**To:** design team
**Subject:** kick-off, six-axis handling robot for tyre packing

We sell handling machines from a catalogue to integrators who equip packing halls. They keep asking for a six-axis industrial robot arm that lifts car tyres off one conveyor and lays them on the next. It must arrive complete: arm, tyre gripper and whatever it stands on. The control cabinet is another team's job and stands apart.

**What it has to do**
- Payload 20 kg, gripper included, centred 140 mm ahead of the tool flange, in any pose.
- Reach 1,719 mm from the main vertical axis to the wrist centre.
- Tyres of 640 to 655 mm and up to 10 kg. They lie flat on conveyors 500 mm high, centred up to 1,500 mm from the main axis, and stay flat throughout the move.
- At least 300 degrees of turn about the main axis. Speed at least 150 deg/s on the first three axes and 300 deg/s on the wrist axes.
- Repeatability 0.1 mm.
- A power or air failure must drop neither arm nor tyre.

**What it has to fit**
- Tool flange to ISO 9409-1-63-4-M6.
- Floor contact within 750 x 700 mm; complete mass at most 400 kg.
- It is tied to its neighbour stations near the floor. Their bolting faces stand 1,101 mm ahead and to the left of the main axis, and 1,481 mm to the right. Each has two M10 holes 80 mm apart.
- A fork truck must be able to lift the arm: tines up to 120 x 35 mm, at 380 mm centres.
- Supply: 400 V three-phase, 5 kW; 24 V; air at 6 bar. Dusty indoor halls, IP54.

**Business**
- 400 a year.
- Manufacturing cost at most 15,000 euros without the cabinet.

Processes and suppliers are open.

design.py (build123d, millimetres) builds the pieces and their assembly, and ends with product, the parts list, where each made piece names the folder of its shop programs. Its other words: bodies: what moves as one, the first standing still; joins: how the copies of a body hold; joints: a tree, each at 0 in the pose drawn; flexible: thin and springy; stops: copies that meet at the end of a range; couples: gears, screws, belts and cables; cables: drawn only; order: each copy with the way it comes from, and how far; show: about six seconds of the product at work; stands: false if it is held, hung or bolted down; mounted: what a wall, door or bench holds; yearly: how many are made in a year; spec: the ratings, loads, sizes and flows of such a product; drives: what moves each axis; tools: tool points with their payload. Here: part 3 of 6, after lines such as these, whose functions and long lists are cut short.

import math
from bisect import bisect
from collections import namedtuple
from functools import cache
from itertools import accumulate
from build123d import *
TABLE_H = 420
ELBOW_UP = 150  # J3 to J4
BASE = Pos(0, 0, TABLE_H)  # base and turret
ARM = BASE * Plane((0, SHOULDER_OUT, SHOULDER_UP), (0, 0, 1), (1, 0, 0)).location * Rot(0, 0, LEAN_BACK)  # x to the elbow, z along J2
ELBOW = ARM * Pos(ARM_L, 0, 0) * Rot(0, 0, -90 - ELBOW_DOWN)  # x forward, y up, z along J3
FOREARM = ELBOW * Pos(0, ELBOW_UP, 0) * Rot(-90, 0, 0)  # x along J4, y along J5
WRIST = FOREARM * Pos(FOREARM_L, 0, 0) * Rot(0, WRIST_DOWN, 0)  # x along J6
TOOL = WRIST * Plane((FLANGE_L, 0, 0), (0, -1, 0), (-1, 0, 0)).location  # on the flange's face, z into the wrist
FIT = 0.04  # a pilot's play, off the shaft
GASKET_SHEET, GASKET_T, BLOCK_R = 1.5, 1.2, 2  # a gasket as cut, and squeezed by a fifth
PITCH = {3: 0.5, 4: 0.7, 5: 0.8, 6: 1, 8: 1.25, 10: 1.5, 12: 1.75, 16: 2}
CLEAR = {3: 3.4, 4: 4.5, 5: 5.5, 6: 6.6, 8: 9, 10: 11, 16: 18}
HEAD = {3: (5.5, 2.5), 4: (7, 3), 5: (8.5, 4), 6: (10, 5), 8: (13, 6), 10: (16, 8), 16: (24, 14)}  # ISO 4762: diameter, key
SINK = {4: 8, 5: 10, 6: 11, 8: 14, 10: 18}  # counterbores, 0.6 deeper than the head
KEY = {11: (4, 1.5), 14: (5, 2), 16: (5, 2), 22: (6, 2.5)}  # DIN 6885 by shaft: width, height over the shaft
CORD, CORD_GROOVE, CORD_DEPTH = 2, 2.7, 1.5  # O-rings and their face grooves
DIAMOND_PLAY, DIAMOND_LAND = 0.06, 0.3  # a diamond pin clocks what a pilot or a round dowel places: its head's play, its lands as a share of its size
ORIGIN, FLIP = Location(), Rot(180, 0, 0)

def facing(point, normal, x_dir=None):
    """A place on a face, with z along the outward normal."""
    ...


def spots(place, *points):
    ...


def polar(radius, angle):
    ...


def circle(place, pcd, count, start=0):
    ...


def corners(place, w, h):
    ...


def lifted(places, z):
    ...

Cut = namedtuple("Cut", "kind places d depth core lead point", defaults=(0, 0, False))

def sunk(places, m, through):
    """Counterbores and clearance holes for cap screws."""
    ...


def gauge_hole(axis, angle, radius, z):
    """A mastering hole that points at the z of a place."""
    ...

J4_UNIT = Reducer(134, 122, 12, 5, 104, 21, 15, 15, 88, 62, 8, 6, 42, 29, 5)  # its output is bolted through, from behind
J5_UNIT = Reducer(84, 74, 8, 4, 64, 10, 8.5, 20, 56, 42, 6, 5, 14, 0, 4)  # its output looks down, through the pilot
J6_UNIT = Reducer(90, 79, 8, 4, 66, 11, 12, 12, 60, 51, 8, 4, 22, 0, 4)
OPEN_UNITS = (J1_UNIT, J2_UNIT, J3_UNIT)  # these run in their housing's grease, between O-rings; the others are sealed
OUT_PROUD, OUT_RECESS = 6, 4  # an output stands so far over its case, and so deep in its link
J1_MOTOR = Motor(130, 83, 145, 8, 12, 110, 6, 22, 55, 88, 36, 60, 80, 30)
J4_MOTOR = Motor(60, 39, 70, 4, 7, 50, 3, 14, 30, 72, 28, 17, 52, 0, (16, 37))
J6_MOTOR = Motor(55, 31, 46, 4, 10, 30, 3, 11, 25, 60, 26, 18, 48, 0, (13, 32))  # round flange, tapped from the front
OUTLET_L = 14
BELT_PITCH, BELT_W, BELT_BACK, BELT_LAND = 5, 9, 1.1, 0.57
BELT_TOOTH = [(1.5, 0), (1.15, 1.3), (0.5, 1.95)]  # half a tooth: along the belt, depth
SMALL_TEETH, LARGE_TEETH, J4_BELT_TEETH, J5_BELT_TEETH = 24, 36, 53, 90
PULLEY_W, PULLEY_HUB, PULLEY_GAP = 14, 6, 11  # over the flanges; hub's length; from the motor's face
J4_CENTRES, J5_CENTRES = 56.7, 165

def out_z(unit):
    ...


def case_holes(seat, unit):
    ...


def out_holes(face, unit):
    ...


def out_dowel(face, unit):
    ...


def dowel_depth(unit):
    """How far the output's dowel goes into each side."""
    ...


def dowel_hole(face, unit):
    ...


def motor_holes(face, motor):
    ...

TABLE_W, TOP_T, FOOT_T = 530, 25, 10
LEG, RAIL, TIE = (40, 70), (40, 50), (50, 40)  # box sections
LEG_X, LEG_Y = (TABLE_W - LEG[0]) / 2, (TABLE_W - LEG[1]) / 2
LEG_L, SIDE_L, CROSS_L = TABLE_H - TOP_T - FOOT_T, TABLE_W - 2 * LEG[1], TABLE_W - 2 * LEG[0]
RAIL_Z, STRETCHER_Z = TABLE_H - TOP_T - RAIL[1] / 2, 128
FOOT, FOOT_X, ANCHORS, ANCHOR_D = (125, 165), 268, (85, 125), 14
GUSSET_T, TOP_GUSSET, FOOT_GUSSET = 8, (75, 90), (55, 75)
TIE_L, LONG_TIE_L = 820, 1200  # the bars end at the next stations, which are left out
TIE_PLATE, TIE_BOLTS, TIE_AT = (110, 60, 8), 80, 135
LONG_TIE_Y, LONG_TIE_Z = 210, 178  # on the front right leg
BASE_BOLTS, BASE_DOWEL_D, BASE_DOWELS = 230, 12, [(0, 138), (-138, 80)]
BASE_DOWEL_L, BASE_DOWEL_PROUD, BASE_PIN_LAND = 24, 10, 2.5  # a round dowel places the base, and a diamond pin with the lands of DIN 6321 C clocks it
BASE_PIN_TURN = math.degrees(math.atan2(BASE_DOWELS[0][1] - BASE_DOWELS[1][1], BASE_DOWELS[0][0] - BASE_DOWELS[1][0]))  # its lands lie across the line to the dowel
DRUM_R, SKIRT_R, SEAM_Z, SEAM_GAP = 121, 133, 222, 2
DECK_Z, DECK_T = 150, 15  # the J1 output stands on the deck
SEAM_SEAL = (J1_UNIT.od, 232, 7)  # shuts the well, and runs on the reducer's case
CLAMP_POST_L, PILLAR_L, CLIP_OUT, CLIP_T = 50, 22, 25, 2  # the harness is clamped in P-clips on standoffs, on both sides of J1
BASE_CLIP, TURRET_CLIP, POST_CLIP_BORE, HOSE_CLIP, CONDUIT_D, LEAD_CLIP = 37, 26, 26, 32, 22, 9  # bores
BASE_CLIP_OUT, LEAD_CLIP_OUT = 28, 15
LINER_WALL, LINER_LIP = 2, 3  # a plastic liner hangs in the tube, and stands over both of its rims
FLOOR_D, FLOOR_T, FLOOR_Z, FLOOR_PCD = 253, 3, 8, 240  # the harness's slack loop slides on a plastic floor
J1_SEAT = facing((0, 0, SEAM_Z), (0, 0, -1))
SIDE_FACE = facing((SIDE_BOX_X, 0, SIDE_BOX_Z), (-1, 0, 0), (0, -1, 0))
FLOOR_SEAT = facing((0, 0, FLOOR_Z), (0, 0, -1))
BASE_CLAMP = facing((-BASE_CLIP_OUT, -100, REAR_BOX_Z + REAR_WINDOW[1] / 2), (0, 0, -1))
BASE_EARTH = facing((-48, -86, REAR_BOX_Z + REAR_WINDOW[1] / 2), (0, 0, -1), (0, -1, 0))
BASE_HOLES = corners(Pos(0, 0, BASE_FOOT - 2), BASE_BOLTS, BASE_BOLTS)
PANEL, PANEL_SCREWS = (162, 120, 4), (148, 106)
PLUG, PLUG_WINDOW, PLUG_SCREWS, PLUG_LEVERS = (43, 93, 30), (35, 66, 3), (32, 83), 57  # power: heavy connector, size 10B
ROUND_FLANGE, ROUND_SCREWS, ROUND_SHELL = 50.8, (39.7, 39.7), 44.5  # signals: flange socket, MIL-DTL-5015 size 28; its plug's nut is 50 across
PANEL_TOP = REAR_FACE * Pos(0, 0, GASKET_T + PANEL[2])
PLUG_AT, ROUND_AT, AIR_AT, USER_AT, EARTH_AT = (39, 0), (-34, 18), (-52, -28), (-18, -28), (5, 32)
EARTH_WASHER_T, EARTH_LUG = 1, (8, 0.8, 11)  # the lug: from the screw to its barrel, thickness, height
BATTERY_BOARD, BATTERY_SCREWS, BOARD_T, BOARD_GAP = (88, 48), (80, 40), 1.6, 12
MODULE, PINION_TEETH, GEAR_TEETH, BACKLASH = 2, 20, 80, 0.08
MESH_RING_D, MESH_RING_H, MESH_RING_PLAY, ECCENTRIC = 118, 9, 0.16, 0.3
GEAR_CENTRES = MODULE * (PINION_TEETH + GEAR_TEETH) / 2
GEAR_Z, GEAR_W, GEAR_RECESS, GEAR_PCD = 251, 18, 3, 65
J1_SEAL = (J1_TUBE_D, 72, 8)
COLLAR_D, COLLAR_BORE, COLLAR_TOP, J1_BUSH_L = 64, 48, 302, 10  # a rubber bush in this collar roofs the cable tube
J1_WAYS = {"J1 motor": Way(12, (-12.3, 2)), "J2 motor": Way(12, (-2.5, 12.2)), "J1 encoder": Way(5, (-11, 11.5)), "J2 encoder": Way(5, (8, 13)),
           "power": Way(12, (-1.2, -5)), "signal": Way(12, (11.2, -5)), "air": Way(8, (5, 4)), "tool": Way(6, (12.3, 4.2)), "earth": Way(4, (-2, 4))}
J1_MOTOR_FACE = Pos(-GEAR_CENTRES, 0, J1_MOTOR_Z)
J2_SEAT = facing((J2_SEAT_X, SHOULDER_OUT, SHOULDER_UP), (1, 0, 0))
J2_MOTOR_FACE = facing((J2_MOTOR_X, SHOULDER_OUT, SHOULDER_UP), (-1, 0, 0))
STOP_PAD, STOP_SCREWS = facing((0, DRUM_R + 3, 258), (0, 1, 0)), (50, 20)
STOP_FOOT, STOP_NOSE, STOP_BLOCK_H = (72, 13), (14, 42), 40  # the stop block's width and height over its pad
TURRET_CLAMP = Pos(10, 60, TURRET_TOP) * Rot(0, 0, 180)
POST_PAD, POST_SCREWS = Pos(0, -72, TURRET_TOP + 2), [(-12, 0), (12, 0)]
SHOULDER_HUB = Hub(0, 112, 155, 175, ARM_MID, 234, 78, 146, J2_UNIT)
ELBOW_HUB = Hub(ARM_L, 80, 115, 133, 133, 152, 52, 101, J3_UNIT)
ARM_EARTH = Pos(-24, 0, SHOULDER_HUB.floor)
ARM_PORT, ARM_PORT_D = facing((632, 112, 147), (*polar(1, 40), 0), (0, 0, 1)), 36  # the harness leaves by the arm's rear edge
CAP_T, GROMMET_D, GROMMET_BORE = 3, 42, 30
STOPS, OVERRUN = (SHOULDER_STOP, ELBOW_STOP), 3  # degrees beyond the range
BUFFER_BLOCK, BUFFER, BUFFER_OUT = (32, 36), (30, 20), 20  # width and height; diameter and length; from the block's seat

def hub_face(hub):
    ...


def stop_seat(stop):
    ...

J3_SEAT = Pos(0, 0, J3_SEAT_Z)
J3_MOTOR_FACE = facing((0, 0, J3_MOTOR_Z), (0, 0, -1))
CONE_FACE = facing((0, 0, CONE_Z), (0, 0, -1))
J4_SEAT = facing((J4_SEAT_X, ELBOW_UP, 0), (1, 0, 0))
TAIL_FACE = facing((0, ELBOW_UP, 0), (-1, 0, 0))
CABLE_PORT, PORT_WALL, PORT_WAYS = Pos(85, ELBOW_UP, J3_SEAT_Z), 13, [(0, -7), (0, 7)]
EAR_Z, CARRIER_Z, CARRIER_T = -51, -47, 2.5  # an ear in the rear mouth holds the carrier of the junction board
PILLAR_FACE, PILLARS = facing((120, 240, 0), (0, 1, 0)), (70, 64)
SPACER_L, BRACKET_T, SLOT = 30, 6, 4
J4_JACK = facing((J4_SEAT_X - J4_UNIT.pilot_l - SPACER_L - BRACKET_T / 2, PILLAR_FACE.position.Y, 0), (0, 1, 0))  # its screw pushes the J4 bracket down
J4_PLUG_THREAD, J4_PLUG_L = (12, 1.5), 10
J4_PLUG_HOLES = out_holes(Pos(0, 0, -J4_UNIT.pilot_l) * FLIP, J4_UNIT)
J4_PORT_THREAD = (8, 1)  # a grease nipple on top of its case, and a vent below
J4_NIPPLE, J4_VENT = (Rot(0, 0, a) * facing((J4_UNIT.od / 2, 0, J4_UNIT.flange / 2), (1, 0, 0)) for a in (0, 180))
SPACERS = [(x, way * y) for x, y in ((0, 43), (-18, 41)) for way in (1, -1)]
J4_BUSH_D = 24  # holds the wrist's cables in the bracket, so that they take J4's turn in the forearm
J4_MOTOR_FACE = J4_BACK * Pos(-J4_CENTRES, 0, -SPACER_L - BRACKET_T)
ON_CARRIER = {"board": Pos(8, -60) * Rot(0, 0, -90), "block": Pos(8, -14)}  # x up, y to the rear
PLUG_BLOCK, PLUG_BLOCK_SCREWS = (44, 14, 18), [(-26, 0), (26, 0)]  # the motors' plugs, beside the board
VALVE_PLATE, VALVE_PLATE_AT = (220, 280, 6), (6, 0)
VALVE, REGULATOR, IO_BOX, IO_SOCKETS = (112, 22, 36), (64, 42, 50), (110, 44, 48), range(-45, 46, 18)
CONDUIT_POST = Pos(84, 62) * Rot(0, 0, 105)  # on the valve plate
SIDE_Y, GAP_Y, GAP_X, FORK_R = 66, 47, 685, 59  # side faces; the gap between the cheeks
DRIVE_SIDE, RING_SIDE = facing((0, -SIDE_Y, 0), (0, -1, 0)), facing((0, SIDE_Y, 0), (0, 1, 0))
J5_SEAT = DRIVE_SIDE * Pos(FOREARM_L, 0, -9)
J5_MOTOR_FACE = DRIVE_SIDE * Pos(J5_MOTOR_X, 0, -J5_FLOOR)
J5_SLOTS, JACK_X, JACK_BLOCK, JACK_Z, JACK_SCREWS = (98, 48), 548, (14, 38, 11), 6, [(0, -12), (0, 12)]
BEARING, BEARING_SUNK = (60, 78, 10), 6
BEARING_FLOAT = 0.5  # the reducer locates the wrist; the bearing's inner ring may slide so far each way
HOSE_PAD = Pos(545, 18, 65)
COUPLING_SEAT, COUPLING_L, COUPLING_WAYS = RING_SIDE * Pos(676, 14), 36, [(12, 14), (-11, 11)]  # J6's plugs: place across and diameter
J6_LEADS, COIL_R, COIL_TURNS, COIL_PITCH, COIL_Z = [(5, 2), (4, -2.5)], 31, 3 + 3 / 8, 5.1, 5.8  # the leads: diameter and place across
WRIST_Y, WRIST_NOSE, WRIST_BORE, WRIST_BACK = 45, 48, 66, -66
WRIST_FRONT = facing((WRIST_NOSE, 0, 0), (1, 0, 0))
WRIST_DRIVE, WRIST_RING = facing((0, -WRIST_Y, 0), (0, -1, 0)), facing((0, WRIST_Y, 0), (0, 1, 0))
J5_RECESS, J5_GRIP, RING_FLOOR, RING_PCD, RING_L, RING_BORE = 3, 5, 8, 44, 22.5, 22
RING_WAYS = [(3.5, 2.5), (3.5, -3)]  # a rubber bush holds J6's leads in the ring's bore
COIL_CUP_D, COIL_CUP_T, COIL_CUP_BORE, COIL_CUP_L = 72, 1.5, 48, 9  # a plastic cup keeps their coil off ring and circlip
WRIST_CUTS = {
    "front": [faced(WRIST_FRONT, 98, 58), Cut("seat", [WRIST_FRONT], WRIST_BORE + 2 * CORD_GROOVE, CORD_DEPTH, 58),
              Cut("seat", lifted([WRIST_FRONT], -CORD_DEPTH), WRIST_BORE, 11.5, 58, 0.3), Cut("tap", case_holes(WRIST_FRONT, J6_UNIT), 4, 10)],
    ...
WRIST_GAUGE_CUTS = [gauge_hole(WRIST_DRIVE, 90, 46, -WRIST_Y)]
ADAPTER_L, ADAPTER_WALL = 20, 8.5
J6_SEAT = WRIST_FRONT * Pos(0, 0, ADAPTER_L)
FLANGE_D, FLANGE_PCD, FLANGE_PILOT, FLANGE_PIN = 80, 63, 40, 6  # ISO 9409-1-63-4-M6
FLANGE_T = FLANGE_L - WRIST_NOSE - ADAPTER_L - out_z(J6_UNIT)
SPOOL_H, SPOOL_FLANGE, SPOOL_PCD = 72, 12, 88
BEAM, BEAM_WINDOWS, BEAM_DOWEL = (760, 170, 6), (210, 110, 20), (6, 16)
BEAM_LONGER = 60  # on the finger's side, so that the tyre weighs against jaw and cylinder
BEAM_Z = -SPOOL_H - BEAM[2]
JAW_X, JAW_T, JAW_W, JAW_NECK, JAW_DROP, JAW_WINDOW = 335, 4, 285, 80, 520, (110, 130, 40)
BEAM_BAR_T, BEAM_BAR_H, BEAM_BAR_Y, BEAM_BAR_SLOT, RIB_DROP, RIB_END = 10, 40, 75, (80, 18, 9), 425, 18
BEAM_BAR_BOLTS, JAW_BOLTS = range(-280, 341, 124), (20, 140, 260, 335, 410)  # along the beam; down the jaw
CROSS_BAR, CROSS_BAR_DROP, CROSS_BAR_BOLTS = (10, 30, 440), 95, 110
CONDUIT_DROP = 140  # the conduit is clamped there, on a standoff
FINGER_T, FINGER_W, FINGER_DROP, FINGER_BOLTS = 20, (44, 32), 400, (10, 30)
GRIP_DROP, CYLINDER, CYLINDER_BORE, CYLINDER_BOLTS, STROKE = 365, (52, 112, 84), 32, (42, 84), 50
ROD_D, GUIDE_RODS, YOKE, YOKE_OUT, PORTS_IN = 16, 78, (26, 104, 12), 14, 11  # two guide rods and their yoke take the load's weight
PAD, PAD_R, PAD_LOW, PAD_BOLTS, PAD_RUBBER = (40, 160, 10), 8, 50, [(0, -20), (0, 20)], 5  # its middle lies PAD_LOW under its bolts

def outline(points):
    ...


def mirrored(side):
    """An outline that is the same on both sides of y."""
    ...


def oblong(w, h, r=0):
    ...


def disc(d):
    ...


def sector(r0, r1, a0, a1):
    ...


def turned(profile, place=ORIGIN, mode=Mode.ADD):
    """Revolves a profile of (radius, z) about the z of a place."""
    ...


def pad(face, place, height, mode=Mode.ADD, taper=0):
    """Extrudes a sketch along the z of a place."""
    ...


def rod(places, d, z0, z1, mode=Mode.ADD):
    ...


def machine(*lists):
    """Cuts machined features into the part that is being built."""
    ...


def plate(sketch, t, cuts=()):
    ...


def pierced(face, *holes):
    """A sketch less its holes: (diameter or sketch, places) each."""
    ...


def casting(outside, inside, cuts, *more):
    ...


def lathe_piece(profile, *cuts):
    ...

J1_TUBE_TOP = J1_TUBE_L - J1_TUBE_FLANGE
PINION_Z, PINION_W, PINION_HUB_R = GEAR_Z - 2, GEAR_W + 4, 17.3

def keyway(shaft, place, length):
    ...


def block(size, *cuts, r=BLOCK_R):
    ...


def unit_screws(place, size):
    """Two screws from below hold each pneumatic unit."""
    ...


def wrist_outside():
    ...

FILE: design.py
@cache
def wrist_inside():
    with BuildPart() as room:
        turned([(0, WRIST_BACK + 6), (WRIST_BORE / 2 + 0.5, WRIST_BACK + 6, -6), (WRIST_BORE / 2 + 0.5, WRIST_NOSE - 12), (30, WRIST_NOSE - 12), (30, WRIST_NOSE + 50), (0, WRIST_NOSE + 50)], facing((0, 0, 0), (1, 0, 0)))
        rod([facing((0, 30, 0), (1, 0, 0))], 14, -48, 8)  # way for the motor's leads
    return room.part


def make_wrist_body():
    return casting(wrist_outside(), wrist_inside(), WRIST_CUTS, WRIST_GAUGE_CUTS)


RING_SHOULDER = SIDE_Y - BEARING_SUNK - BEARING[2] - WRIST_Y
CLIP_GROOVE = (57, 2.15)  # DIN 471 60 x 2
RING_R0, RING_CLIP, RING_ROOM_R = BEARING[0] / 2, RING_SHOULDER + BEARING[2] + BEARING_FLOAT, COIL_CUP_BORE / 2 + LINER_WALL
JOURNAL_R = RING_R0 - 0.01  # g6
BEARING_RING = [(RING_BORE / 2, 0, 0.5), (32.5, 0, 0.5), (32.5, RING_SHOULDER - BEARING_FLOAT), (JOURNAL_R, RING_SHOULDER - BEARING_FLOAT), (JOURNAL_R, RING_L, 0.8),
                (RING_ROOM_R, RING_L, 0.5), (RING_ROOM_R, RING_FLOOR), (RING_BORE / 2, RING_FLOOR, 0.5)]
COIL_CUP = [(COIL_CUP_BORE / 2, -COIL_CUP_L, 0.5), (RING_ROOM_R + 0.05, -COIL_CUP_L, 0.5), (RING_ROOM_R + 0.05, 0), (COIL_CUP_D / 2, 0), (COIL_CUP_D / 2, COIL_CUP_T, 0.8),
            (COIL_CUP_BORE / 2, COIL_CUP_T, 1)]
RING_CUTS = [Cut("drill", circle(Pos(0, 0, RING_FLOOR), RING_PCD, 6), CLEAR[4], RING_FLOOR)]


def groove(r0, r1, z0, z1):
    turned([(r0, z0), (r1, z0), (r1, z1), (r0, z1)], mode=Mode.SUBTRACT)


def make_bearing_ring():
    with BuildPart() as ring:
        turned(BEARING_RING)
        groove(CLIP_GROOVE[0] / 2, RING_R0 + 1, RING_CLIP, RING_CLIP + CLIP_GROOVE[1])
        machine(RING_CUTS)
    return ring.part


def make_coil_cup():
    return lathe_piece(COIL_CUP)


ADAPTER_SPIGOT = 7
J6_ADAPTER = [(J6_MOTOR.pilot / 2, 0, 0.5), (31.25, 0), (31.25, -ADAPTER_SPIGOT), (WRIST_BORE / 2 - FIT, -ADAPTER_SPIGOT, 0.5), (WRIST_BORE / 2 - FIT, 0), (J6_UNIT.od / 2, 0, 0.5),
              (J6_UNIT.od / 2, ADAPTER_L, 0.5), (J6_UNIT.pilot / 2 + CORD_GROOVE, ADAPTER_L), (J6_UNIT.pilot / 2 + CORD_GROOVE, ADAPTER_L - CORD_DEPTH),
              (J6_UNIT.pilot / 2, ADAPTER_L - CORD_DEPTH, 0.3), (J6_UNIT.pilot / 2, ADAPTER_WALL), (J6_MOTOR.pilot / 2, ADAPTER_WALL)]
ADAPTER_CUTS = [Cut("drill", case_holes(Pos(0, 0, ADAPTER_L), J6_UNIT), CLEAR[4], ADAPTER_L), *sunk(motor_holes(Pos(0, 0, ADAPTER_WALL), J6_MOTOR), 4, ADAPTER_WALL)]
ADAPTER_GAUGE_CUTS = [gauge_hole(ORIGIN, 90, J6_UNIT.od / 2, ADAPTER_L / 2)]


def make_j6_adapter():
    return lathe_piece(J6_ADAPTER, ADAPTER_CUTS, ADAPTER_GAUGE_CUTS)


TOOL_FLANGE = [(0, -FLANGE_T - 3), (11.5 - FIT / 2, -FLANGE_T - 3, 0.5), (11.5 - FIT / 2, -FLANGE_T), (FLANGE_D / 2, -FLANGE_T, 0.5), (FLANGE_D / 2, 0, 1),
               (FLANGE_PILOT / 2, 0, 0.5), (FLANGE_PILOT / 2, -6), (0, -6)]
FLANGE_HOLES = circle(ORIGIN, FLANGE_PCD, 4, 45)
FLANGE_CUTS = [*sunk(out_holes(ORIGIN, J6_UNIT), 4, FLANGE_T), Cut("tap through", FLANGE_HOLES, 6, FLANGE_T), Cut("ream", [Pos(FLANGE_PCD / 2, 0)], FLANGE_PIN, FLANGE_T)]
FLANGE_BACK_CUTS = [dowel_hole(Pos(0, 0, -FLANGE_T) * Rot(0, 180, 0), J6_UNIT)._replace(point=True)]
FLANGE_GAUGE_CUTS = [gauge_hole(ORIGIN, -90, FLANGE_D / 2, -FLANGE_T / 2)]


def make_tool_flange():
    return lathe_piece(TOOL_FLANGE, FLANGE_CUTS, FLANGE_BACK_CUTS, FLANGE_GAUGE_CUTS)


# ---------------------------------------------------------------- gripper
SPOOL_R, SPOOL_NECK_R = 52, 23
SPOOL = [(14, -SPOOL_H, 0.5), (SPOOL_R, -SPOOL_H, 1), (SPOOL_R, 2 * SPOOL_FLANGE - SPOOL_H), (FLANGE_D / 2, 2 * SPOOL_FLANGE - SPOOL_H), (FLANGE_D / 2, 0, 1),
         (FLANGE_PILOT / 2 - 0.02, 0), (FLANGE_PILOT / 2 - 0.02, 5, 0.8), (14, 5, 0.5)]
SPOOL_CUTS = {"top": [Cut("drill", FLANGE_HOLES, CLEAR[6], SPOOL_FLANGE), Cut("ream", [Pos(FLANGE_PCD / 2, 0)], FLANGE_PIN, SPOOL_FLANGE)],
              "under": [Cut("drill", circle(Pos(0, 0, -SPOOL_H) * FLIP, FLANGE_PCD, 4, 45), 12, SPOOL_FLANGE),  # for the screws and their key
                        Cut("tap through", circle(Pos(0, 0, -SPOOL_H) * FLIP, SPOOL_PCD, 4), 8, SPOOL_FLANGE),
                        Cut("ream", circle(Pos(0, 0, -SPOOL_H) * FLIP, SPOOL_PCD, 2, -45), BEAM_DOWEL[0], SPOOL_FLANGE)]}


def make_gripper_spool():
    with BuildPart() as spool:
        turned(SPOOL)
        groove(SPOOL_NECK_R, SPOOL_R + 1, SPOOL_FLANGE - SPOOL_H, -SPOOL_FLANGE)
        machine(*SPOOL_CUTS.values())
    return spool.part


BEAM_BAR_HOLES = [Pos(x, way * BEAM_BAR_Y) for way in (1, -1) for x in BEAM_BAR_BOLTS]
BEAM_CUTS = [Cut("ream", circle(Pos(0, 0, BEAM[2]), SPOOL_PCD, 2, 45), BEAM_DOWEL[0], BEAM[2])]


def make_gripper_beam():
    windows = [(oblong(BEAM_WINDOWS[0] + more, *BEAM_WINDOWS[1:]), [Pos(x + more / 2, 0)]) for x, more in ((-175, 0), (175, BEAM_LONGER))]
    holes = (CLEAR[8], circle(ORIGIN, SPOOL_PCD, 4)), (CLEAR[5], BEAM_BAR_HOLES), *windows
    return plate(pierced(oblong(*BEAM[:2], 12).moved(Pos(BEAM_LONGER / 2, 0)), *holes), BEAM[2], BEAM_CUTS)


# In the flats of bar, jaw and finger, y = 0 is the beam's underside.
RIB_X, FINGER_X = JAW_T - JAW_X, JAW_X + BEAM_LONGER - FINGER_T
BEAM_BAR_CUTS = [Cut("tap", [facing((x, 0, BEAM_BAR_T / 2), (0, 1, 0)) for x in BEAM_BAR_BOLTS] + [facing((RIB_X, -drop, BEAM_BAR_T / 2), (-1, 0, 0)) for drop in JAW_BOLTS], 5, 12),
                 Cut("tap", [facing((FINGER_X, -drop, BEAM_BAR_T / 2), (1, 0, 0)) for drop in FINGER_BOLTS], 5, 17)]


def beam_bar_flat():
    shape = outline([(RIB_X, 0), (FINGER_X, 0), (FINGER_X, -BEAM_BAR_H), (RIB_X + BEAM_BAR_H, -BEAM_BAR_H, -30), (RIB_X + RIB_END, -RIB_DROP, -5), (RIB_X, -RIB_DROP)])
    return pierced(shape, (oblong(*BEAM_BAR_SLOT), [Pos((a + b) / 2, -BEAM_BAR_H / 2) for a, b in zip(BEAM_BAR_BOLTS, BEAM_BAR_BOLTS[1:])]))


def make_beam_bar():
    return plate(beam_bar_flat(), BEAM_BAR_T, BEAM_BAR_CUTS)


JAW_HOLES, FINGER_HOLES = ([Pos(way * BEAM_BAR_Y, -drop) for way in (1, -1) for drop in drops] for drops in (JAW_BOLTS, FINGER_BOLTS))
CROSS_BAR_HOLES, JAW_POST = spots(Pos(0, -CROSS_BAR_DROP), (-CROSS_BAR_BOLTS, 0), (CROSS_BAR_BOLTS, 0)), Pos(CLIP_OUT, -CONDUIT_DROP)


def make_jaw_plate():
    neck, half, grip = BEAM[1] / 2, JAW_W / 2, Pos(0, -GRIP_DROP)
    holes = ((CLEAR[5], JAW_HOLES + corners(grip, *CYLINDER_BOLTS)), (CLEAR[6], [*CROSS_BAR_HOLES, JAW_POST]), (oblong(*JAW_WINDOW), [Pos(0, -230)]),
             (oblong(YOKE[0] + 2, YOKE[1] + 2, 3), [grip]))
    return plate(pierced(mirrored([(half, -JAW_DROP, -10), (half, -JAW_NECK, -10), (neck, -JAW_NECK, -10), (neck, 0, -2)]), *holes), JAW_T)


CROSS_BAR_CUTS = [Cut("tap through", spots(facing((CROSS_BAR[0] / 2, 0, CROSS_BAR[2] / 2), (1, 0, 0)), (0, -CROSS_BAR_BOLTS), (0, CROSS_BAR_BOLTS)), 6, CROSS_BAR[0])]
FINGER_PAD = Pos(0, -GRIP_DROP, FINGER_T)
FINGER_CUTS = [Cut("drill", lifted(FINGER_HOLES, FINGER_T), CLEAR[5], FINGER_T), Cut("tap through", spots(FINGER_PAD, *PAD_BOLTS), 6, FINGER_T)]


def make_guide_bar():
    return block(CROSS_BAR, CROSS_BAR_CUTS, r=0)


def make_fixed_finger():
    head, (root, tip) = BEAM[1] / 2, FINGER_W
    return plate(mirrored([(tip / 2, -FINGER_DROP, -8), (root / 2, -BEAM_BAR_H, -20), (head, -BEAM_BAR_H, -4), (head, 0, -2)]), FINGER_T, FINGER_CUTS)


PAD_CUTS = sunk(spots(Pos(0, 0, PAD[2]), *PAD_BOLTS), 6, PAD[2])


def pad_outline(inset=0):
    return oblong(PAD[0] - 2 * inset, PAD[1] - 2 * inset, PAD_R - inset).moved(Pos(0, -PAD_LOW))


def make_grip_pad():
    return plate(pad_outline(), PAD[2], PAD_CUTS)


PAD_RUBBER_INSET, PAD_RUBBER_HOLE = 1, 12


def make_pad_rubber():
    return plate(pierced(pad_outline(PAD_RUBBER_INSET), (PAD_RUBBER_HOLE, spots(ORIGIN, *PAD_BOLTS))), PAD_RUBBER)


# ---------------------------------------------------------------- bought parts
RUN = 0.45  # between the parts of one unit
BACK_WALL = 9  # of a reducer's case
END_SCREW = {22: 6, 16: 5, 11: 4}  # by shaft


def hexagon(across):
    return outline([polar(across / math.sqrt(3), 60 * k) for k in range(6)])


def octagon(across):
    return outline([polar(across / 2 / math.cos(math.pi / 8), 22.5 + 45 * k) for k in range(8)])


@cache
def cap_screw(m, length):
    d, key = HEAD[m]
    with BuildPart() as screw:
        turned([(0, -length), (m / 2, -length, m / 10), (m / 2, 0), (d / 2, 0), (d / 2, m, m / 10), (0, m)])
        pad(hexagon(key), Pos(0, 0, m), -0.55 * m, Mode.SUBTRACT)
    return screw.part


def socket_plug(d, length, key):
    with BuildPart() as screw:
        turned([(0, -length), (d / 2, -length, d / 10), (d / 2, 0), (0, 0)])
        pad(hexagon(key), ORIGIN, -0.45 * length, Mode.SUBTRACT)
    return screw.part


def sleeve(bore, d, length, chamfer=0):
    return lathe_piece([(bore / 2, 0), (d / 2, 0, chamfer), (d / 2, length, chamfer), (bore / 2, length)])


def diamond_pin(d, head, length, press=0, land_w=None):
    """Its head has two lands along y, between flanks at 30 degrees."""
    r, land, slope = (d - DIAMOND_PLAY) / 2, (land_w or DIAMOND_LAND * d) / 2, math.tan(math.radians(30))
    tip = math.sqrt(r ** 2 - land ** 2) + land / slope
    with BuildPart() as pin:
        turned([(0, 0), (r, 0, d / 10), (r, head), ((d + press) / 2, head), ((d + press) / 2, length, d / 10), (0, length)])
        for way in (1, -1):
            pad(outline([(0, tip), (way * tip * slope, 0), (0, -tip), (way * d, -tip), (way * d, tip)]), ORIGIN, head, Mode.SUBTRACT)
    return pin.part


def hex_sleeve(bore, across, length):
    return plate(pierced(hexagon(across), (bore, [ORIGIN])), length)


def o_ring(bore):
    with BuildPart() as ring:
        Torus((bore + CORD) / 2, CORD / 2)
    return ring.part


def cord_bore(pilot):
    return pilot + 3


def motor_cord(motor):
    """J1's ring lies outside the eccentric ring."""
    return cord_bore(MESH_RING_D if motor is J1_MOTOR else motor.pilot)


def output_cord(unit):
    """The ring on a cycloidal reducer's output keeps the grease from the bolt holes."""
    return unit.out_pcd - 2 * unit.out_m - 10


def cord_groove(bore, way, z=0):
    r = (bore + CORD) / 2
    groove(r - CORD_GROOVE / 2, r + CORD_GROOVE / 2, z, z + way * CORD_DEPTH)


def threads(places, d, depth, male=False, pitch=None):
    return [{"male": male, "d": d, "pitch": pitch or PITCH[d], "from": tuple(p.position), "to": tuple((p * Pos(0, 0, -depth)).position)} for p in places]


def tapped(places, d, depth):
    rod(places, d, -depth, 0, Mode.SUBTRACT)


SPACER_TAPS = [p * FLIP for p in spots(Pos(0, 0, -J4_UNIT.pilot_l), *SPACERS)]
J4_CASE_THREADS = [*threads(SPACER_TAPS, 4, BACK_WALL - 0.5), *threads(J4_PLUG_HOLES, J4_PLUG_THREAD[0], BACK_WALL, pitch=J4_PLUG_THREAD[1]),
                   *threads([J4_NIPPLE, J4_VENT], J4_PORT_THREAD[0], 10, pitch=J4_PORT_THREAD[1])]


def reducer_case(unit):
    r, room, floor = unit.pilot / 2 - FIT / 2, unit.out_d / 2 + RUN, BACK_WALL - unit.pilot_l
    hole = unit.in_d / 2 + RUN
    outside = [(r, -unit.pilot_l, 0.8), (r, 0), (unit.od / 2, 0, 0.5), (unit.od / 2, unit.flange, 0.5), *[(r, unit.flange), (r, unit.tall, 1)] * (unit.tall > unit.flange)]
    with BuildPart() as case:
        if unit is J5_UNIT:
            turned([(room, -unit.pilot_l), *outside, (hole, unit.tall), (hole, unit.tall - 4.5), (room, unit.tall - 4.5)])
        else:
            turned([(hole, -unit.pilot_l), *outside, (room, unit.tall), (room, floor), (hole, floor)])
        machine(sunk(case_holes(Pos(0, 0, unit.flange), unit), unit.m, unit.flange))
        if unit in OPEN_UNITS:
            cord_groove(cord_bore(unit.pilot), 1)
        if unit is J4_UNIT:
            tapped(SPACER_TAPS, 4, BACK_WALL - 0.5)
            tapped(J4_PLUG_HOLES, J4_PLUG_THREAD[0], BACK_WALL)
            tapped([J4_NIPPLE, J4_VENT], J4_PORT_THREAD[0], 10)
            tapped([J4_NIPPLE, J4_VENT], 4, unit.od / 2 - room + 1)
    return case.part


def output_face(unit):
    return Pos(0, 0, -unit.pilot_l - 5) * FLIP if unit is J5_UNIT else Pos(0, 0, out_z(unit))


def output_threads(unit):
    return threads(out_holes(output_face(unit), unit), unit.out_m, 2 * unit.out_m)


J4_BOLT_HOLES = out_holes(Pos(0, 0, BACK_WALL + 0.3 - J4_UNIT.pilot_l) * FLIP, J4_UNIT)


def reducer_output(unit):
    face, length = output_face(unit), unit.pilot_l + (unit.tall + 0.2 if unit is J5_UNIT else out_z(unit) - BACK_WALL - 0.3)
    hole = unit.in_d / 2 + 0.5
    with BuildPart() as output:
        turned([(hole, 0, 0.4), (unit.out_d / 2 - FIT / 2, 0, 0.8), (unit.out_d / 2 - FIT / 2, -length), (hole, -length)], face)
        if unit is J4_UNIT:
            machine(sunk(J4_BOLT_HOLES, unit.out_m, length))
        else:
            tapped(out_holes(face, unit), unit.out_m, 2 * unit.out_m)
        tapped(out_dowel(face, unit), unit.dowel, dowel_depth(unit))
        if unit in OPEN_UNITS:
            cord_groove(output_cord(unit), -1, out_z(unit))
    return output.part


def keyed_shaft(d, z0, z1, key_from):
    width, high = KEY[d]
    rod([ORIGIN], d - 0.02, z0, z1)
    pad(oblong(d / 2, width - 0.02).moved(Pos(d / 4 + high, 0)), Pos(0, 0, key_from), z1 - 4 - key_from)


def input_seat(motor):
    """From the motor's face to where the end screw's head bears."""
    return motor.shaft_l + END_SCREW[motor.shaft]


def reducer_input(unit, motor, face):
    """The input gear or wave generator, keyed for a motor whose face lies at z = face."""
    m, end, seat = END_SCREW[motor.shaft], face + motor.shaft_l, face + input_seat(motor)
    with BuildPart() as gear:
        rod([ORIGIN], unit.in_d, face + motor.pilot_l + 2, max(seat, unit.tall - 8))
        rod([ORIGIN], motor.shaft, face, end, Mode.SUBTRACT)
        keyway(motor.shaft, Pos(0, 0, face), motor.shaft_l)
        rod([ORIGIN], CLEAR[m], end, seat, Mode.SUBTRACT)
        rod([ORIGIN], SINK[m] + 3, seat, seat + 100, Mode.SUBTRACT)
    return gear.part


J1_INPUT_TAPS = circle(Pos(0, 0, SEAM_Z - GEAR_Z - GEAR_RECESS) * FLIP, GEAR_PCD, 6)
WHEEL_PCD, WHEEL_RECESS = 35.5, 2  # the J4 reducer's pulley sits on the input shaft's end
J4_INPUT_TAPS = circle(Pos(0, 0, PULLEY_GAP + PULLEY_HUB + PULLEY_W - WHEEL_RECESS - BRACKET_T - SPACER_L - J4_UNIT.pilot_l) * FLIP, WHEEL_PCD, 6)


def hollow_input(unit, taps, m):
    end = taps[0].position.Z
    with BuildPart() as shaft:
        turned([(unit.bore / 2, end), (unit.in_d / 2 - FIT / 2, end, 0.5), (unit.in_d / 2 - FIT / 2, unit.tall), (unit.bore / 2, unit.tall)])
        tapped(taps, m, 3.5 * m)
    return shaft.part


def j5_input():
    with BuildPart() as shaft:
        keyed_shaft(J5_UNIT.in_d, -J5_UNIT.pilot_l, J5_UNIT.tall + 1 + PULLEY_W, J5_UNIT.tall + 1)
    return shaft.part


def socket_place(motor, encoder=False):
    """The mouth of the power socket, or of the encoder's."""
    if encoder:
        return facing((0, motor.cap_d / 2 + motor.socket, -motor.stack - motor.brake - motor.encoder / 2), (0, 1, 0))
    return facing((0, motor.frame / 2 - 1 + motor.socket, -motor.stack + motor.frame / 5), (0, 1, 0))


def motor_stator(motor):
    with BuildPart() as stator:
        pad((oblong(motor.frame, motor.frame) & disc(2 * motor.corner)).faces()[0], ORIGIN, -motor.flange)
        pad(octagon(motor.frame - 2), Pos(0, 0, -motor.flange), motor.flange - motor.stack)
        turned([(0, 0), (motor.pilot / 2 - FIT / 2, 0), (motor.pilot / 2 - FIT / 2, motor.pilot_l, 0.5), (0, motor.pilot_l)])
        if motor.socket:
            rod([socket_place(motor)], motor.frame * 0.26, -motor.socket - 2, 0)
        if motor.socket > 20:
            pad(oblong(42, 42, 5), socket_place(motor) * Pos(0, 0, -motor.socket - 2), 10)
        rod([ORIGIN], motor.frame / 2 + 2 * RUN, 5 - motor.stack, -motor.flange - 4, Mode.SUBTRACT)
        rod([ORIGIN], motor.shaft + 2 * RUN, -motor.stack, motor.pilot_l, Mode.SUBTRACT)
        tapped(motor_holes(ORIGIN, motor), *((motor.m, 9) if motor is J6_MOTOR else (CLEAR[motor.m], motor.flange)))
        if motor.frame > 60:
            cord_groove(motor_cord(motor), -1)
    return stator.part


def motor_brake(motor):
    with BuildPart() as brake:
        pad(octagon(motor.frame - 5), Pos(0, 0, -motor.stack), -motor.brake)
        chamfer(brake.faces().sort_by(Axis.Z)[0].edges(), motor.frame / 30)
        if motor.outlet:
            width, top = motor.outlet
            pad(oblong(width, 16, 2).moved(Pos(0, top - 8)), Pos(0, 0, -motor.stack), -OUTLET_L)
        rod([ORIGIN], 0.65 * motor.frame + 2 * RUN, -motor.stack - 10, -motor.stack - 4, Mode.SUBTRACT)
        rod([ORIGIN], motor.shaft + 2 * RUN, -motor.stack - motor.brake, 0, Mode.SUBTRACT)
    return brake.part


def motor_encoder(motor):
    top = -motor.stack - motor.brake
    with BuildPart() as encoder:
        turned([(0, top - motor.encoder), (motor.cap_d / 2, top - motor.encoder, -motor.cap_d / 10), (motor.cap_d / 2, top), (0, top)])
        if motor.socket:
            rod([socket_place(motor, True)], motor.frame * 0.2, -motor.socket - 4, 0)
        rod([ORIGIN], motor.cap_d / 2 + 2 * RUN, top - 8, top - 4, Mode.SUBTRACT)
        rod([ORIGIN], motor.shaft + 2 * RUN, top - 8, top, Mode.SUBTRACT)
    return encoder.part


def shaft_threads(motor):
    return threads([Pos(0, 0, motor.shaft_l)], m, 3 * m) if (m := END_SCREW.get(motor.shaft)) else []


def motor_rotor(motor):
    """Shaft and key, with magnets, brake disc and code disc."""
    tail = -motor.stack - motor.brake
    with BuildPart() as rotor:
        keyed_shaft(motor.shaft, tail - 7, motor.shaft_l, max(motor.pilot_l + 4, motor.shaft_l - 32))
        rod([ORIGIN], motor.frame / 2, 5 + RUN - motor.stack, -motor.flange - 4 - RUN)
        rod([ORIGIN], 0.65 * motor.frame, -motor.stack - 10 + RUN, -motor.stack - 4 - RUN)
        rod([ORIGIN], motor.cap_d / 2, tail - 8 + RUN, tail - 4 - RUN)
        if m := END_SCREW.get(motor.shaft):
            tapped([Pos(0, 0, motor.shaft_l)], m, 3 * m)
    return rotor.part


def pitch_r(teeth):
    return teeth * BELT_PITCH / (2 * math.pi)


def pulley_rim(teeth, z):
    r = pitch_r(teeth) - BELT_LAND
    pad(pierced(disc(2 * r), (3.2, circle(ORIGIN, 2 * r - 1.2, teeth))), Pos(0, 0, z + 1), PULLEY_W - 2)
    rod([Pos(0, 0, z), Pos(0, 0, z + PULLEY_W - 1)], 2 * r + 5.5, 0, 1)


HUB_D = 28
SET_SCREW, RIM_SET_SCREW = (facing((HUB_D / 2, 0, z), (1, 0, 0)) for z in (PULLEY_HUB / 2, PULLEY_W / 2))


def small_pulley(hub=PULLEY_HUB):
    """Without a hub, its set screw lies under a tooth gap."""
    with BuildPart() as pulley:
        pulley_rim(SMALL_TEETH, hub)
        if hub:
            rod([ORIGIN], HUB_D, 0, hub)
        rod([ORIGIN], J4_MOTOR.shaft, 0, hub + PULLEY_W, Mode.SUBTRACT)
        keyway(J4_MOTOR.shaft, ORIGIN, hub + PULLEY_W)
        rod([SET_SCREW if hub else RIM_SET_SCREW], 4, -6, 5, Mode.SUBTRACT)
    return pulley.part


def large_pulley():
    with BuildPart() as pulley:
        pulley_rim(LARGE_TEETH, 0)
        rod([ORIGIN], J4_UNIT.bore, 0, PULLEY_W, Mode.SUBTRACT)
        rod([ORIGIN], J4_UNIT.in_d, PULLEY_W - WHEEL_RECESS, PULLEY_W, Mode.SUBTRACT)
        rod(circle(ORIGIN, WHEEL_PCD, 6), CLEAR[3], 0, PULLEY_W, Mode.SUBTRACT)
    return pulley.part


def belt_path(teeth, centres):
    """The belt round a small pulley at the origin and another at x = centres: radii, the runs' angle and their length."""
    r1, r2 = pitch_r(SMALL_TEETH), pitch_r(teeth)
    lean = math.asin((r1 - r2) / centres)
    return r1, r2, lean, centres * math.cos(lean)


def belt_phases(teeth, centres):
    """How far each pulley is turned to take the belt's teeth."""
    r1, r2, lean, run = belt_path(teeth, centres)
    return [Rot(0, 0, math.degrees(math.pi / 2 - lean - s / r)) for s, r in ((BELT_PITCH / 2, r1), (BELT_PITCH / 2 - run, r2))]


def timing_belt(count, teeth, centres):
    r1, r2, lean, run = belt_path(teeth, centres)
    arc2 = r2 * (math.pi - 2 * lean)
    step = (2 * run + arc2 + r1 * (math.pi + 2 * lean)) / count

    def point(s, h):
        if s < run:
            return (r1 + h) * math.sin(lean) + s * math.cos(lean), (r1 + h) * math.cos(lean) - s * math.sin(lean)
        if s < run + arc2:
            turn = math.pi / 2 - lean - (s - run) / r2
            return centres + (r2 + h) * math.cos(turn), (r2 + h) * math.sin(turn)
        if (s := s - run - arc2) < run:
            return centres + (r2 + h) * math.sin(lean) - s * math.cos(lean), -(r2 + h) * math.cos(lean) - s * math.sin(lean)
        turn = lean - math.pi / 2 - (s - run) / r1
        return (r1 + h) * math.cos(turn), (r1 + h) * math.sin(turn)

    tooth = [(-u, h) for u, h in BELT_TOOTH] + BELT_TOOTH[::-1]
    inside = Wire.make_polygon([point((k + 0.5) * step + u, 0.03 - BELT_LAND - h) for k in range(count) for u, h in tooth])
    a, b, c, d = (point(s, BELT_BACK) for s in (0, run, run + arc2, 2 * run + arc2))
    back = Wire([Edge.make_line(a, b), Edge.make_three_point_arc(b, (centres + r2 + BELT_BACK, 0), c), Edge.make_line(c, d), Edge.make_three_point_arc(d, (-r1 - BELT_BACK, 0), a)])
    return plate(Face(back, [inside]), BELT_W)


def lip_seal():
    r, outer, w = J1_SEAL[0] / 2 - 0.05, J1_SEAL[1] / 2 + 0.15, J1_SEAL[2]
    return lathe_piece([(r, 0.5), (r + 2, 0), (outer, 0, 0.5), (outer, w), (outer - 2, w), (outer - 2, 2), (r + 3, 2), (r + 3, w - 1), (r, w - 2), (r + 1, 2.5)])


def seam_seal():
    r, outer, w = SEAM_SEAL[0] / 2 - 0.05, SEAM_SEAL[1] / 2 + 0.15, SEAM_SEAL[2]
    return lathe_piece([(r + 2, 0), (outer, 0, 0.5), (outer, w), (r + 1, w), (r, w - 1.5)])


def bearing_inner():
    return sleeve(BEARING[0], 68.6, BEARING[2], 0.3)


def bearing_outer():
    return sleeve(69.4, BEARING[1], BEARING[2], 0.3)


def circlip():
    with BuildPart() as clip:
        pad(sector(CLIP_GROOVE[0] / 2, 33.8, -84, 264), ORIGIN, 2)
        rod(spots(ORIGIN, polar(31.5, -80), polar(31.5, 260)), 2.5, 0, 2, Mode.SUBTRACT)
    return clip.part


def grommet():
    r, bore, top = GROMMET_D / 2, GROMMET_BORE / 2, CAP_T + 3
    return lathe_piece([(bore, top, 1), (r + 4, top, 1), (r + 4, CAP_T), (r, CAP_T), (r, 0), (r + 1.2, 0), (r, -3), (bore, -3, 1)])


def twin_bush():
    r, top = GROMMET_D / 2 + 0.2, PORT_WALL + 3
    ways = Cut("drill", spots(Pos(0, 0, top), *PORT_WAYS), J1_WAYS["power"].d, top)
    return lathe_piece([(0, top), (r + 4, top, 1), (r + 4, PORT_WALL), (r, PORT_WALL), (r, 0, 1), (0, 0)], [ways])


def turret_bush():
    r, top = COLLAR_BORE / 2 + 0.6, Pos(0, 0, 3)
    ways = [Cut("drill", spots(top, way.at), way.d, J1_BUSH_L + 3) for way in J1_WAYS.values()]
    return lathe_piece([(0, 3), (r + 4, 3, 1), (r + 4, 0), (r, 0), (r, -J1_BUSH_L, 1), (0, -J1_BUSH_L)], ways)


def wrist_bush():
    r, top = J4_BUSH_D / 2 + 0.3, Pos(0, 0, BRACKET_T)
    ways = [Cut("drill", spots(top, (x, y)), d, BRACKET_T + 2) for x, y, d in ((4, 4, 6), (4, -4, 5), (-4, 4, 4), (-4, -4, 4))]
    return lathe_piece([(0, -2), (r + 2, -2), (r + 2, 0), (r, 0), (r, BRACKET_T, 1), (0, BRACKET_T)], ways)


def ring_bush():
    r, top = RING_BORE / 2 + 0.3, Pos(0, 0, 2)
    ways = [Cut("drill", spots(top, at), d, RING_FLOOR + 2) for at, (d, _) in zip(RING_WAYS, J6_LEADS)]
    return lathe_piece([(0, 2), (r + 2, 2, 0.5), (r + 2, 0), (r, 0), (r, -RING_FLOOR, 1), (0, -RING_FLOOR)], ways)


def arm_sleeve():
    r, bore = ARM_PORT_D / 2 + 0.6, GROMMET_BORE / 2
    return lathe_piece([(bore, -14, 1), (r, -14, 1), (r, 0), (r + 4, 0), (r + 4, 5, 1), (r, 18), (bore, 18)])


def earth_lug():
    out, t, high = EARTH_LUG
    with BuildPart() as lug:
        pad(oblong(out + 8, 8, 3.9), Pos(out / 2, 0), t)
        rod([Pos(out, 0)], 5, 0, high)
        rod([Pos(out, 0)], 3, 2, high, Mode.SUBTRACT)
        rod([ORIGIN], 4.3, 0, t, Mode.SUBTRACT)
    return lug.part

def plug_block():
    length, w, h = PLUG_BLOCK
    with BuildPart() as block:
        pad(oblong(length + 16, 9, 2), ORIGIN, 3)
        pad(oblong(length, w, 1), ORIGIN, h)
        rod([p for x in range(-18, 19, 6) for p in spots(ORIGIN, (x, -3), (x, 3))], 4, h - 8, h, Mode.SUBTRACT)
        rod(spots(ORIGIN, *PLUG_BLOCK_SCREWS), CLEAR[3], 0, 3, Mode.SUBTRACT)
    return block.part


def lead_coupling():
    with BuildPart() as coupling:
        pad(oblong(14, 34, 3), ORIGIN, 3)
        for y, d in COUPLING_WAYS:
            rod([facing((0, y, d / 2 + 1), (1, 0, 0))], d, -COUPLING_L / 2, COUPLING_L / 2)
        rod([ORIGIN], CLEAR[4], 0, 3, Mode.SUBTRACT)
    return coupling.part


def push_in_plug(hole, head, high, edge):
    r = hole / 2
    return lathe_piece([(0, 0), (r - 5, 0), (r - 5, -12), (r + 0.6, -12, 1.5), (r + 0.6, 0), (head / 2, 0), (head / 2, high, -edge), (0, high)])


def rubber_buffer():
    return lathe_piece([(0, -10), (4, -10, 0.5), (4, 0), (BUFFER[0] / 2, 0), (BUFFER[0] / 2, BUFFER[1], -3), (0, BUFFER[1])])


def clip_out(bore):
    """From a clip's screw to the middle of its ring."""
    return {BASE_CLIP: BASE_CLIP_OUT, LEAD_CLIP: LEAD_CLIP_OUT}.get(bore, CLIP_OUT)


def clip_ring(bore):
    return Pos(clip_out(bore), 0, bore / 2 + 2.5)


def p_clip(bore):
    with BuildPart() as clip:
        loop = clip_ring(bore) * Rot(-90, 0, 0)
        rod([loop], bore + 5, -7.5, 7.5)
        pad(oblong(clip_out(bore) + 8, 15), Pos(clip_out(bore) / 2 - 4, 0), CLIP_T)
        rod([loop], bore, -8, 8, Mode.SUBTRACT)
        rod([ORIGIN], 6.4, 0, CLIP_T, Mode.SUBTRACT)
    return clip.part


def heavy_connector():
    with BuildPart() as housing:
        pad(oblong(*PLUG[:2], 4), ORIGIN, 4)
        pad(oblong(PLUG[0], 72, 5), ORIGIN, PLUG[2])
        pad(oblong(PLUG_WINDOW[0] - 1, PLUG_WINDOW[1] - 2, 3), ORIGIN, -16)
        for way in (1, -1):  # locking levers
            pad(oblong(PLUG_LEVERS, 10, 2), Pos(0, way * 24, 12), 24)
        pad(oblong(PLUG[0] + 1, 72), Pos(0, 0, PLUG[2]), 10, Mode.SUBTRACT)  # room for the hood
        pad(oblong(30, 62, 3), Pos(0, 0, 20), 20, Mode.SUBTRACT)
        rod([p for y in range(-24, 25, 12) for p in spots(ORIGIN, (-7, y), (7, y))], 3, 20, 28)
        rod(corners(ORIGIN, *PLUG_SCREWS), CLEAR[4], 0, 4, Mode.SUBTRACT)
    return housing.part


def round_connector():
    with BuildPart() as socket:
        pad(oblong(ROUND_FLANGE, ROUND_FLANGE, 5), ORIGIN, 4)
        turned([(0, -16), (ROUND_SHELL / 2 - 1, -16, 0.5), (ROUND_SHELL / 2 - 1, 0), (ROUND_SHELL / 2, 0), (ROUND_SHELL / 2, 24, 1), (19, 24, 0.5), (19, 10), (0, 10)])
        rod([ORIGIN, *(pin for k in (1, 2, 3) for pin in circle(ORIGIN, 9.5 * k, 6 * k))], 1.6, 10, 19)
        pad(oblong(2, 3), Pos(0, 19, 10), 13)  # key
        rod(corners(ORIGIN, *ROUND_SCREWS), CLEAR[3], 0, 4, Mode.SUBTRACT)
    return socket.part


def grease_nipple():
    r = J4_PORT_THREAD[0] / 2
    with BuildPart() as nipple:
        pad(hexagon(9), ORIGIN, 3)
        turned([(0, -5.5), (r, -5.5, 0.5), (r, 1), (2.4, 4), (2.4, 5.5), (3.5, 7, -1), (2.2, 9.5), (0, 9.5)])
    return nipple.part


def bulkhead(thread, across, d, length, bore):
    with BuildPart() as fitting:
        pad(hexagon(across), ORIGIN, 6)
        turned([(0, -9), (thread / 2, -9, 0.8), (thread / 2, 1), (d / 2, 1), (d / 2, length, 1.5), (0, length)])
        rod([ORIGIN], bore, -9, length, Mode.SUBTRACT)
    return fitting.part


def pillar(length, m=6):
    with BuildPart() as piece:
        pad(hexagon({4: 7, 6: 13}[m]), ORIGIN, length)
        turned([(0, -1.5 * m), (m / 2, -1.5 * m, 0.5), (m / 2, 0), (0, 0)])
        tapped([Pos(0, 0, length)], m, 14)
    return piece.part


def hexagon_bolt(m, across, length):
    with BuildPart() as bolt:
        pad(hexagon(across), ORIGIN, 4)
        turned([(0, -length), (m / 2, -length, m / 10), (m / 2, 0), (0, 0)])
    return bolt.part


def pneumatic_unit(size):
    length, w, h = size
    with BuildPart() as unit:
        pad(oblong(length, w, 3), ORIGIN, 0.7 * h)
        if size is VALVE:  # coil and plug at the rear, two ports on top
            pad(oblong(30, w - 2, 3), Pos(15 - length / 2, 0), h + 8)
            rod(spots(ORIGIN, (8, 0), (28, 0)), 13, 0, h + 4)
        elif size is REGULATOR:  # knob and gauge
            rod([Pos(-12, 0)], 34, 0, h + 8)
            rod([Pos(19, 0)], 22, 0, h - 6)
        else:  # sockets
            rod(spots(ORIGIN, *((x, 0) for x in IO_SOCKETS)), 16, 0, h)
        tapped(unit_screws(FLIP, size), 4, 10)
    return unit.part


OPENING_PORT, CLOSING_PORT = (facing((0, CYLINDER[1] / 2, -z), (0, 1, 0)) for z in (PORTS_IN, CYLINDER[2] - PORTS_IN))
FITTING_L, GUIDE_HOLES = 24, spots(ORIGIN, (0, GUIDE_RODS / 2), (0, -GUIDE_RODS / 2))


def air_cylinder():
    with BuildPart() as barrel:
        pad(oblong(*CYLINDER[:2], 5), ORIGIN, -CYLINDER[2])
        rod([OPENING_PORT], 14, -2, FITTING_L)  # throttle
        rod([ORIGIN], CYLINDER_BORE, -18 - STROKE - 12, -18, Mode.SUBTRACT)
        rod([ORIGIN], ROD_D + 0.1, -20, 0, Mode.SUBTRACT)
        rod(GUIDE_HOLES, ROD_D + 0.1, -CYLINDER[2], 0, Mode.SUBTRACT)
        tapped(corners(ORIGIN, *CYLINDER_BOLTS), 5, 12)
        tapped([CLOSING_PORT], 10, 8)
    return barrel.part


def piston_rod():
    with BuildPart() as piston:
        rod([ORIGIN], CYLINDER_BORE - 0.1, -18 - STROKE - 12, -18 - STROKE)
        rod([ORIGIN], ROD_D, -18 - STROKE, YOKE_OUT)
        rod(GUIDE_HOLES, ROD_D, -CYLINDER[2] - 30, YOKE_OUT)
        pad(oblong(*YOKE[:2], 2), Pos(0, 0, YOKE_OUT), -YOKE[2])
        tapped(spots(Pos(0, 0, YOKE_OUT), *PAD_BOLTS), 6, 11)
    return piston.part


def check_valve():
    with BuildPart() as valve:
        pad(hexagon(17), ORIGIN, 8)
        turned([(0, -6), (5, -6, 0.5), (5, 1), (8, 1), (8, FITTING_L, 1.5), (0, FITTING_L)])
    return valve.part


# ---------------------------------------------------------------- where the units sit
SIGNS = [(1, 1), (-1, 1), (-1, -1), (1, -1)]
TIE_SEATS = [facing((-TABLE_W / 2, TIE_AT, STRETCHER_Z), (-1, 0, 0)), facing((-TIE_AT, TABLE_W / 2, STRETCHER_Z), (0, 1, 0)),
             facing((TABLE_W / 2, LONG_TIE_Y, LONG_TIE_Z), (1, 0, 0), (0, 0, 1))]
TIE_HOLES = [p for seat in TIE_SEATS for p in spots(seat, (-TIE_BOLTS / 2, 0), (TIE_BOLTS / 2, 0))]
PANEL_AT, LID_AT = BASE * PANEL_TOP, BASE * SIDE_FACE * Pos(0, 0, GASKET_T)
BATTERY_AT = LID_AT * Pos(0, 0, -BOARD_GAP) * FLIP
J1_AT, J2_AT, J3_AT, J4_AT, J5_AT, J6_AT = BASE * J1_SEAT, BASE * J2_SEAT, ELBOW * J3_SEAT, ELBOW * J4_SEAT, FOREARM * J5_SEAT, WRIST * J6_SEAT
J2_OUT_AT, J3_OUT_AT = (ARM * hub_face(hub) * Pos(0, 0, -OUT_RECESS) for hub in (SHOULDER_HUB, ELBOW_HUB))  # z into the reducer
M1_AT = BASE * J1_MOTOR_FACE * Rot(0, 0, -90) * FLIP
M2_AT = BASE * J2_MOTOR_FACE * FLIP * Rot(0, 0, 180)
M3_AT = ELBOW * J3_MOTOR_FACE * FLIP
M4_AT = ELBOW * J4_MOTOR_FACE
M5_AT = FOREARM * J5_MOTOR_FACE
M6_AT = WRIST * WRIST_FRONT * Rot(0, 0, -90)
PINION_AT = BASE * Pos(-GEAR_CENTRES, 0, PINION_Z)
GEAR_AT = BASE * Pos(0, 0, GEAR_Z) * Rot(0, 0, 180 / GEAR_TEETH)
J4_PHASES, J5_PHASES = belt_phases(LARGE_TEETH, J4_CENTRES), belt_phases(SMALL_TEETH, J5_CENTRES)
J4_PULLEY_AT, J5_PULLEY_AT = M4_AT * Pos(0, 0, PULLEY_GAP) * J4_PHASES[0], M5_AT * Pos(0, 0, PULLEY_GAP) * J5_PHASES[0]
J4_WHEEL_AT = M4_AT * Pos(J4_CENTRES, 0, PULLEY_GAP + PULLEY_HUB) * J4_PHASES[1]
J5_WHEEL_AT = M5_AT * Pos(J5_CENTRES, 0, PULLEY_GAP + PULLEY_HUB) * J5_PHASES[1]
GASKET_AT = Pos(0, 0, (GASKET_T - GASKET_SHEET) / 2)
POST_AT, CONE_AT, TAIL_AT = BASE * POST_PAD, ELBOW * CONE_FACE, ELBOW * TAIL_FACE
STOP_BLOCK_AT = BASE * Pos(STOP_PAD.position) * Pos(0, 0, -STOP_BLOCK_H / 2)
STOPS_AT = [ARM * stop_seat(stop) for stop in STOPS]
CARRIER_AT = ELBOW * facing((0, ELBOW_UP, CARRIER_Z), (0, 0, 1), (0, 1, 0))
JUNCTION_AT, PLUG_BLOCK_AT = (CARRIER_AT * ON_CARRIER[what] * Pos(0, 0, CARRIER_T + gap) for what, gap in (("board", BOARD_GAP), ("block", 0)))
J4_JACK_AT, J4_JACK_L = ELBOW * J4_JACK, 80
# Earth: a stud on the connector plate with three lugs, and one lug each in base and lower arm.
EARTH_INSIDE, BONDS_AT = PANEL_AT * Pos(*EARTH_AT, -PANEL[2]) * FLIP, [BASE * BASE_EARTH, ARM * ARM_EARTH * Rot(0, 0, 180)]
LUGS_AT = [EARTH_INSIDE * Pos(0, 0, EARTH_WASHER_T + k * EARTH_LUG[1]) * Rot(0, 0, 120 * k) for k in range(3)] + lifted(BONDS_AT, EARTH_WASHER_T)
PLATE_AT = ELBOW * PILLAR_FACE * Pos(0, 0, PILLAR_L)
PLATE_TOP = PLATE_AT * Pos(0, 0, VALVE_PLATE[2])
SIDES_AT = [FOREARM * DRIVE_SIDE, FOREARM * RING_SIDE]
RING_AT = WRIST * WRIST_RING
JACK_AT, HOSE_CLIP_AT = SIDES_AT[0] * Pos(JACK_X, 0), FOREARM * HOSE_PAD * Rot(0, 0, 90)
JAW_AT = TOOL * facing((-JAW_X, 0, BEAM_Z), (1, 0, 0))
CYLINDER_AT = JAW_AT * Pos(0, -GRIP_DROP)
FINGER_AT = TOOL * facing((FINGER_X + FINGER_T, 0, BEAM_Z), (-1, 0, 0), (0, -1, 0))
PADS_AT = [CYLINDER_AT * Pos(0, 0, YOKE_OUT), FINGER_AT * FINGER_PAD]
CLAMP_FEET = [BASE * BASE_CLAMP, BASE * TURRET_CLAMP, PLATE_TOP * CONDUIT_POST, JAW_AT * JAW_POST * FLIP * Rot(0, 0, 180)]
CLAMPS_AT = lifted(CLAMP_FEET[:1], PILLAR_L) + lifted(CLAMP_FEET[1:], CLAMP_POST_L)


def turned_over(places, z=0):
    return [place * Pos(0, 0, z) * FLIP for place in places]


def upright(corner, outward, rising):
    """A gusset that stands in a corner."""
    return facing(corner, tuple(Vector(outward).cross(Vector(0, 0, rising))), outward) * Pos(0, 0, -GUSSET_T / 2)


def case_screws(seat, unit):
    return case_holes(seat * Pos(0, 0, unit.flange - unit.m - 0.6), unit)


def in_counterbores(places, m):
    return lifted(places, -m - 0.6)


def output_dowel(face, unit):
    return out_dowel(face * Pos(0, 0, -dowel_depth(unit)), unit)


def hub_dowel(floor, unit):
    """Its shank stands on the step of its seat in the link, and its head enters the output."""
    return out_dowel(floor * Pos(0, 0, 2 * dowel_depth(unit) - dowel_hole(floor, unit).depth) * FLIP, unit)


def motor_screws(face, motor):
    return turned_over(motor_holes(face, motor), -motor.flange)


# Every copy's place, by the body that it moves with.
PLACES = {
    "frame": {
        "Table top": [Pos(0, 0, TABLE_H - TOP_T)],
        "Tie leg": [Pos(LEG_X, LEG_Y, FOOT_T)],
        "Table leg": [Pos(i * LEG_X, j * LEG_Y, FOOT_T) for i, j in SIGNS[1:]],
        "Side rail": [facing((i * LEG_X, -SIDE_L / 2, RAIL_Z), (0, 1, 0)) for i in (1, -1)],
        "Cross rail": [facing((-CROSS_L / 2, j * LEG_X, RAIL_Z), (1, 0, 0)) for j in (1, -1)],
        "Right stretcher": [facing((LEG_X, -SIDE_L / 2, STRETCHER_Z), (0, 1, 0))],
        "Left stretcher": [facing((-LEG_X, -SIDE_L / 2, STRETCHER_Z), (0, 1, 0))],
        "Front stretcher": [facing((CROSS_L / 2, LEG_X, STRETCHER_Z), (-1, 0, 0))],
        "Tie sleeve": lifted(TIE_HOLES, -LEG[0]),
        "Foot plate": [Pos(i * FOOT_X, j * LEG_Y, 0) for i, j in SIGNS],
        "Top gusset": [upright((x, y, RAIL_Z - RAIL[1] / 2), way, -1) for i, j in SIGNS
                       for x, y, way in ((i * CROSS_L / 2, j * LEG_X, (-i, 0, 0)), (i * LEG_X, j * SIDE_L / 2, (0, -j, 0)))],
        "Foot gusset": [upright((i * TABLE_W / 2, j * LEG_Y, FOOT_T), (i, 0, 0), 1) for i, j in SIGNS],
        "Tie plate": TIE_SEATS + lifted(TIE_SEATS[:2], TIE_PLATE[2] + TIE_L) + lifted(TIE_SEATS[2:], TIE_PLATE[2] + LONG_TIE_L),
        "Tie bar": lifted(TIE_SEATS[:2], TIE_PLATE[2]),
        "Long tie bar": lifted(TIE_SEATS[2:], TIE_PLATE[2]),
        "Tie bolt": lifted(TIE_HOLES, TIE_PLATE[2]),
        "Tie nut": turned_over(TIE_HOLES, -LEG[0]),
        "Base": [BASE],
        "Base dowel": [BASE * Pos(*BASE_DOWELS[0], BASE_DOWEL_PROUD - BASE_DOWEL_L)],
        "Base diamond pin": [BASE * Pos(*BASE_DOWELS[1], BASE_DOWEL_PROUD) * Rot(0, 0, BASE_PIN_TURN) * FLIP],
        "Base washer": [BASE * p for p in BASE_HOLES],
        "Base bolt": [BASE * p for p in lifted(BASE_HOLES, 3)],
        "J1 cable tube": [BASE * Pos(0, 0, DECK_Z - DECK_T)],
        "J1 tube liner": [BASE * Pos(0, 0, DECK_Z - DECK_T + J1_TUBE_TOP)],
        "Base floor": [BASE * FLOOR_SEAT],
        "Base floor screw": circle(BASE * FLOOR_SEAT * Pos(0, 0, FLOOR_T), FLOOR_PCD, 4, 45),
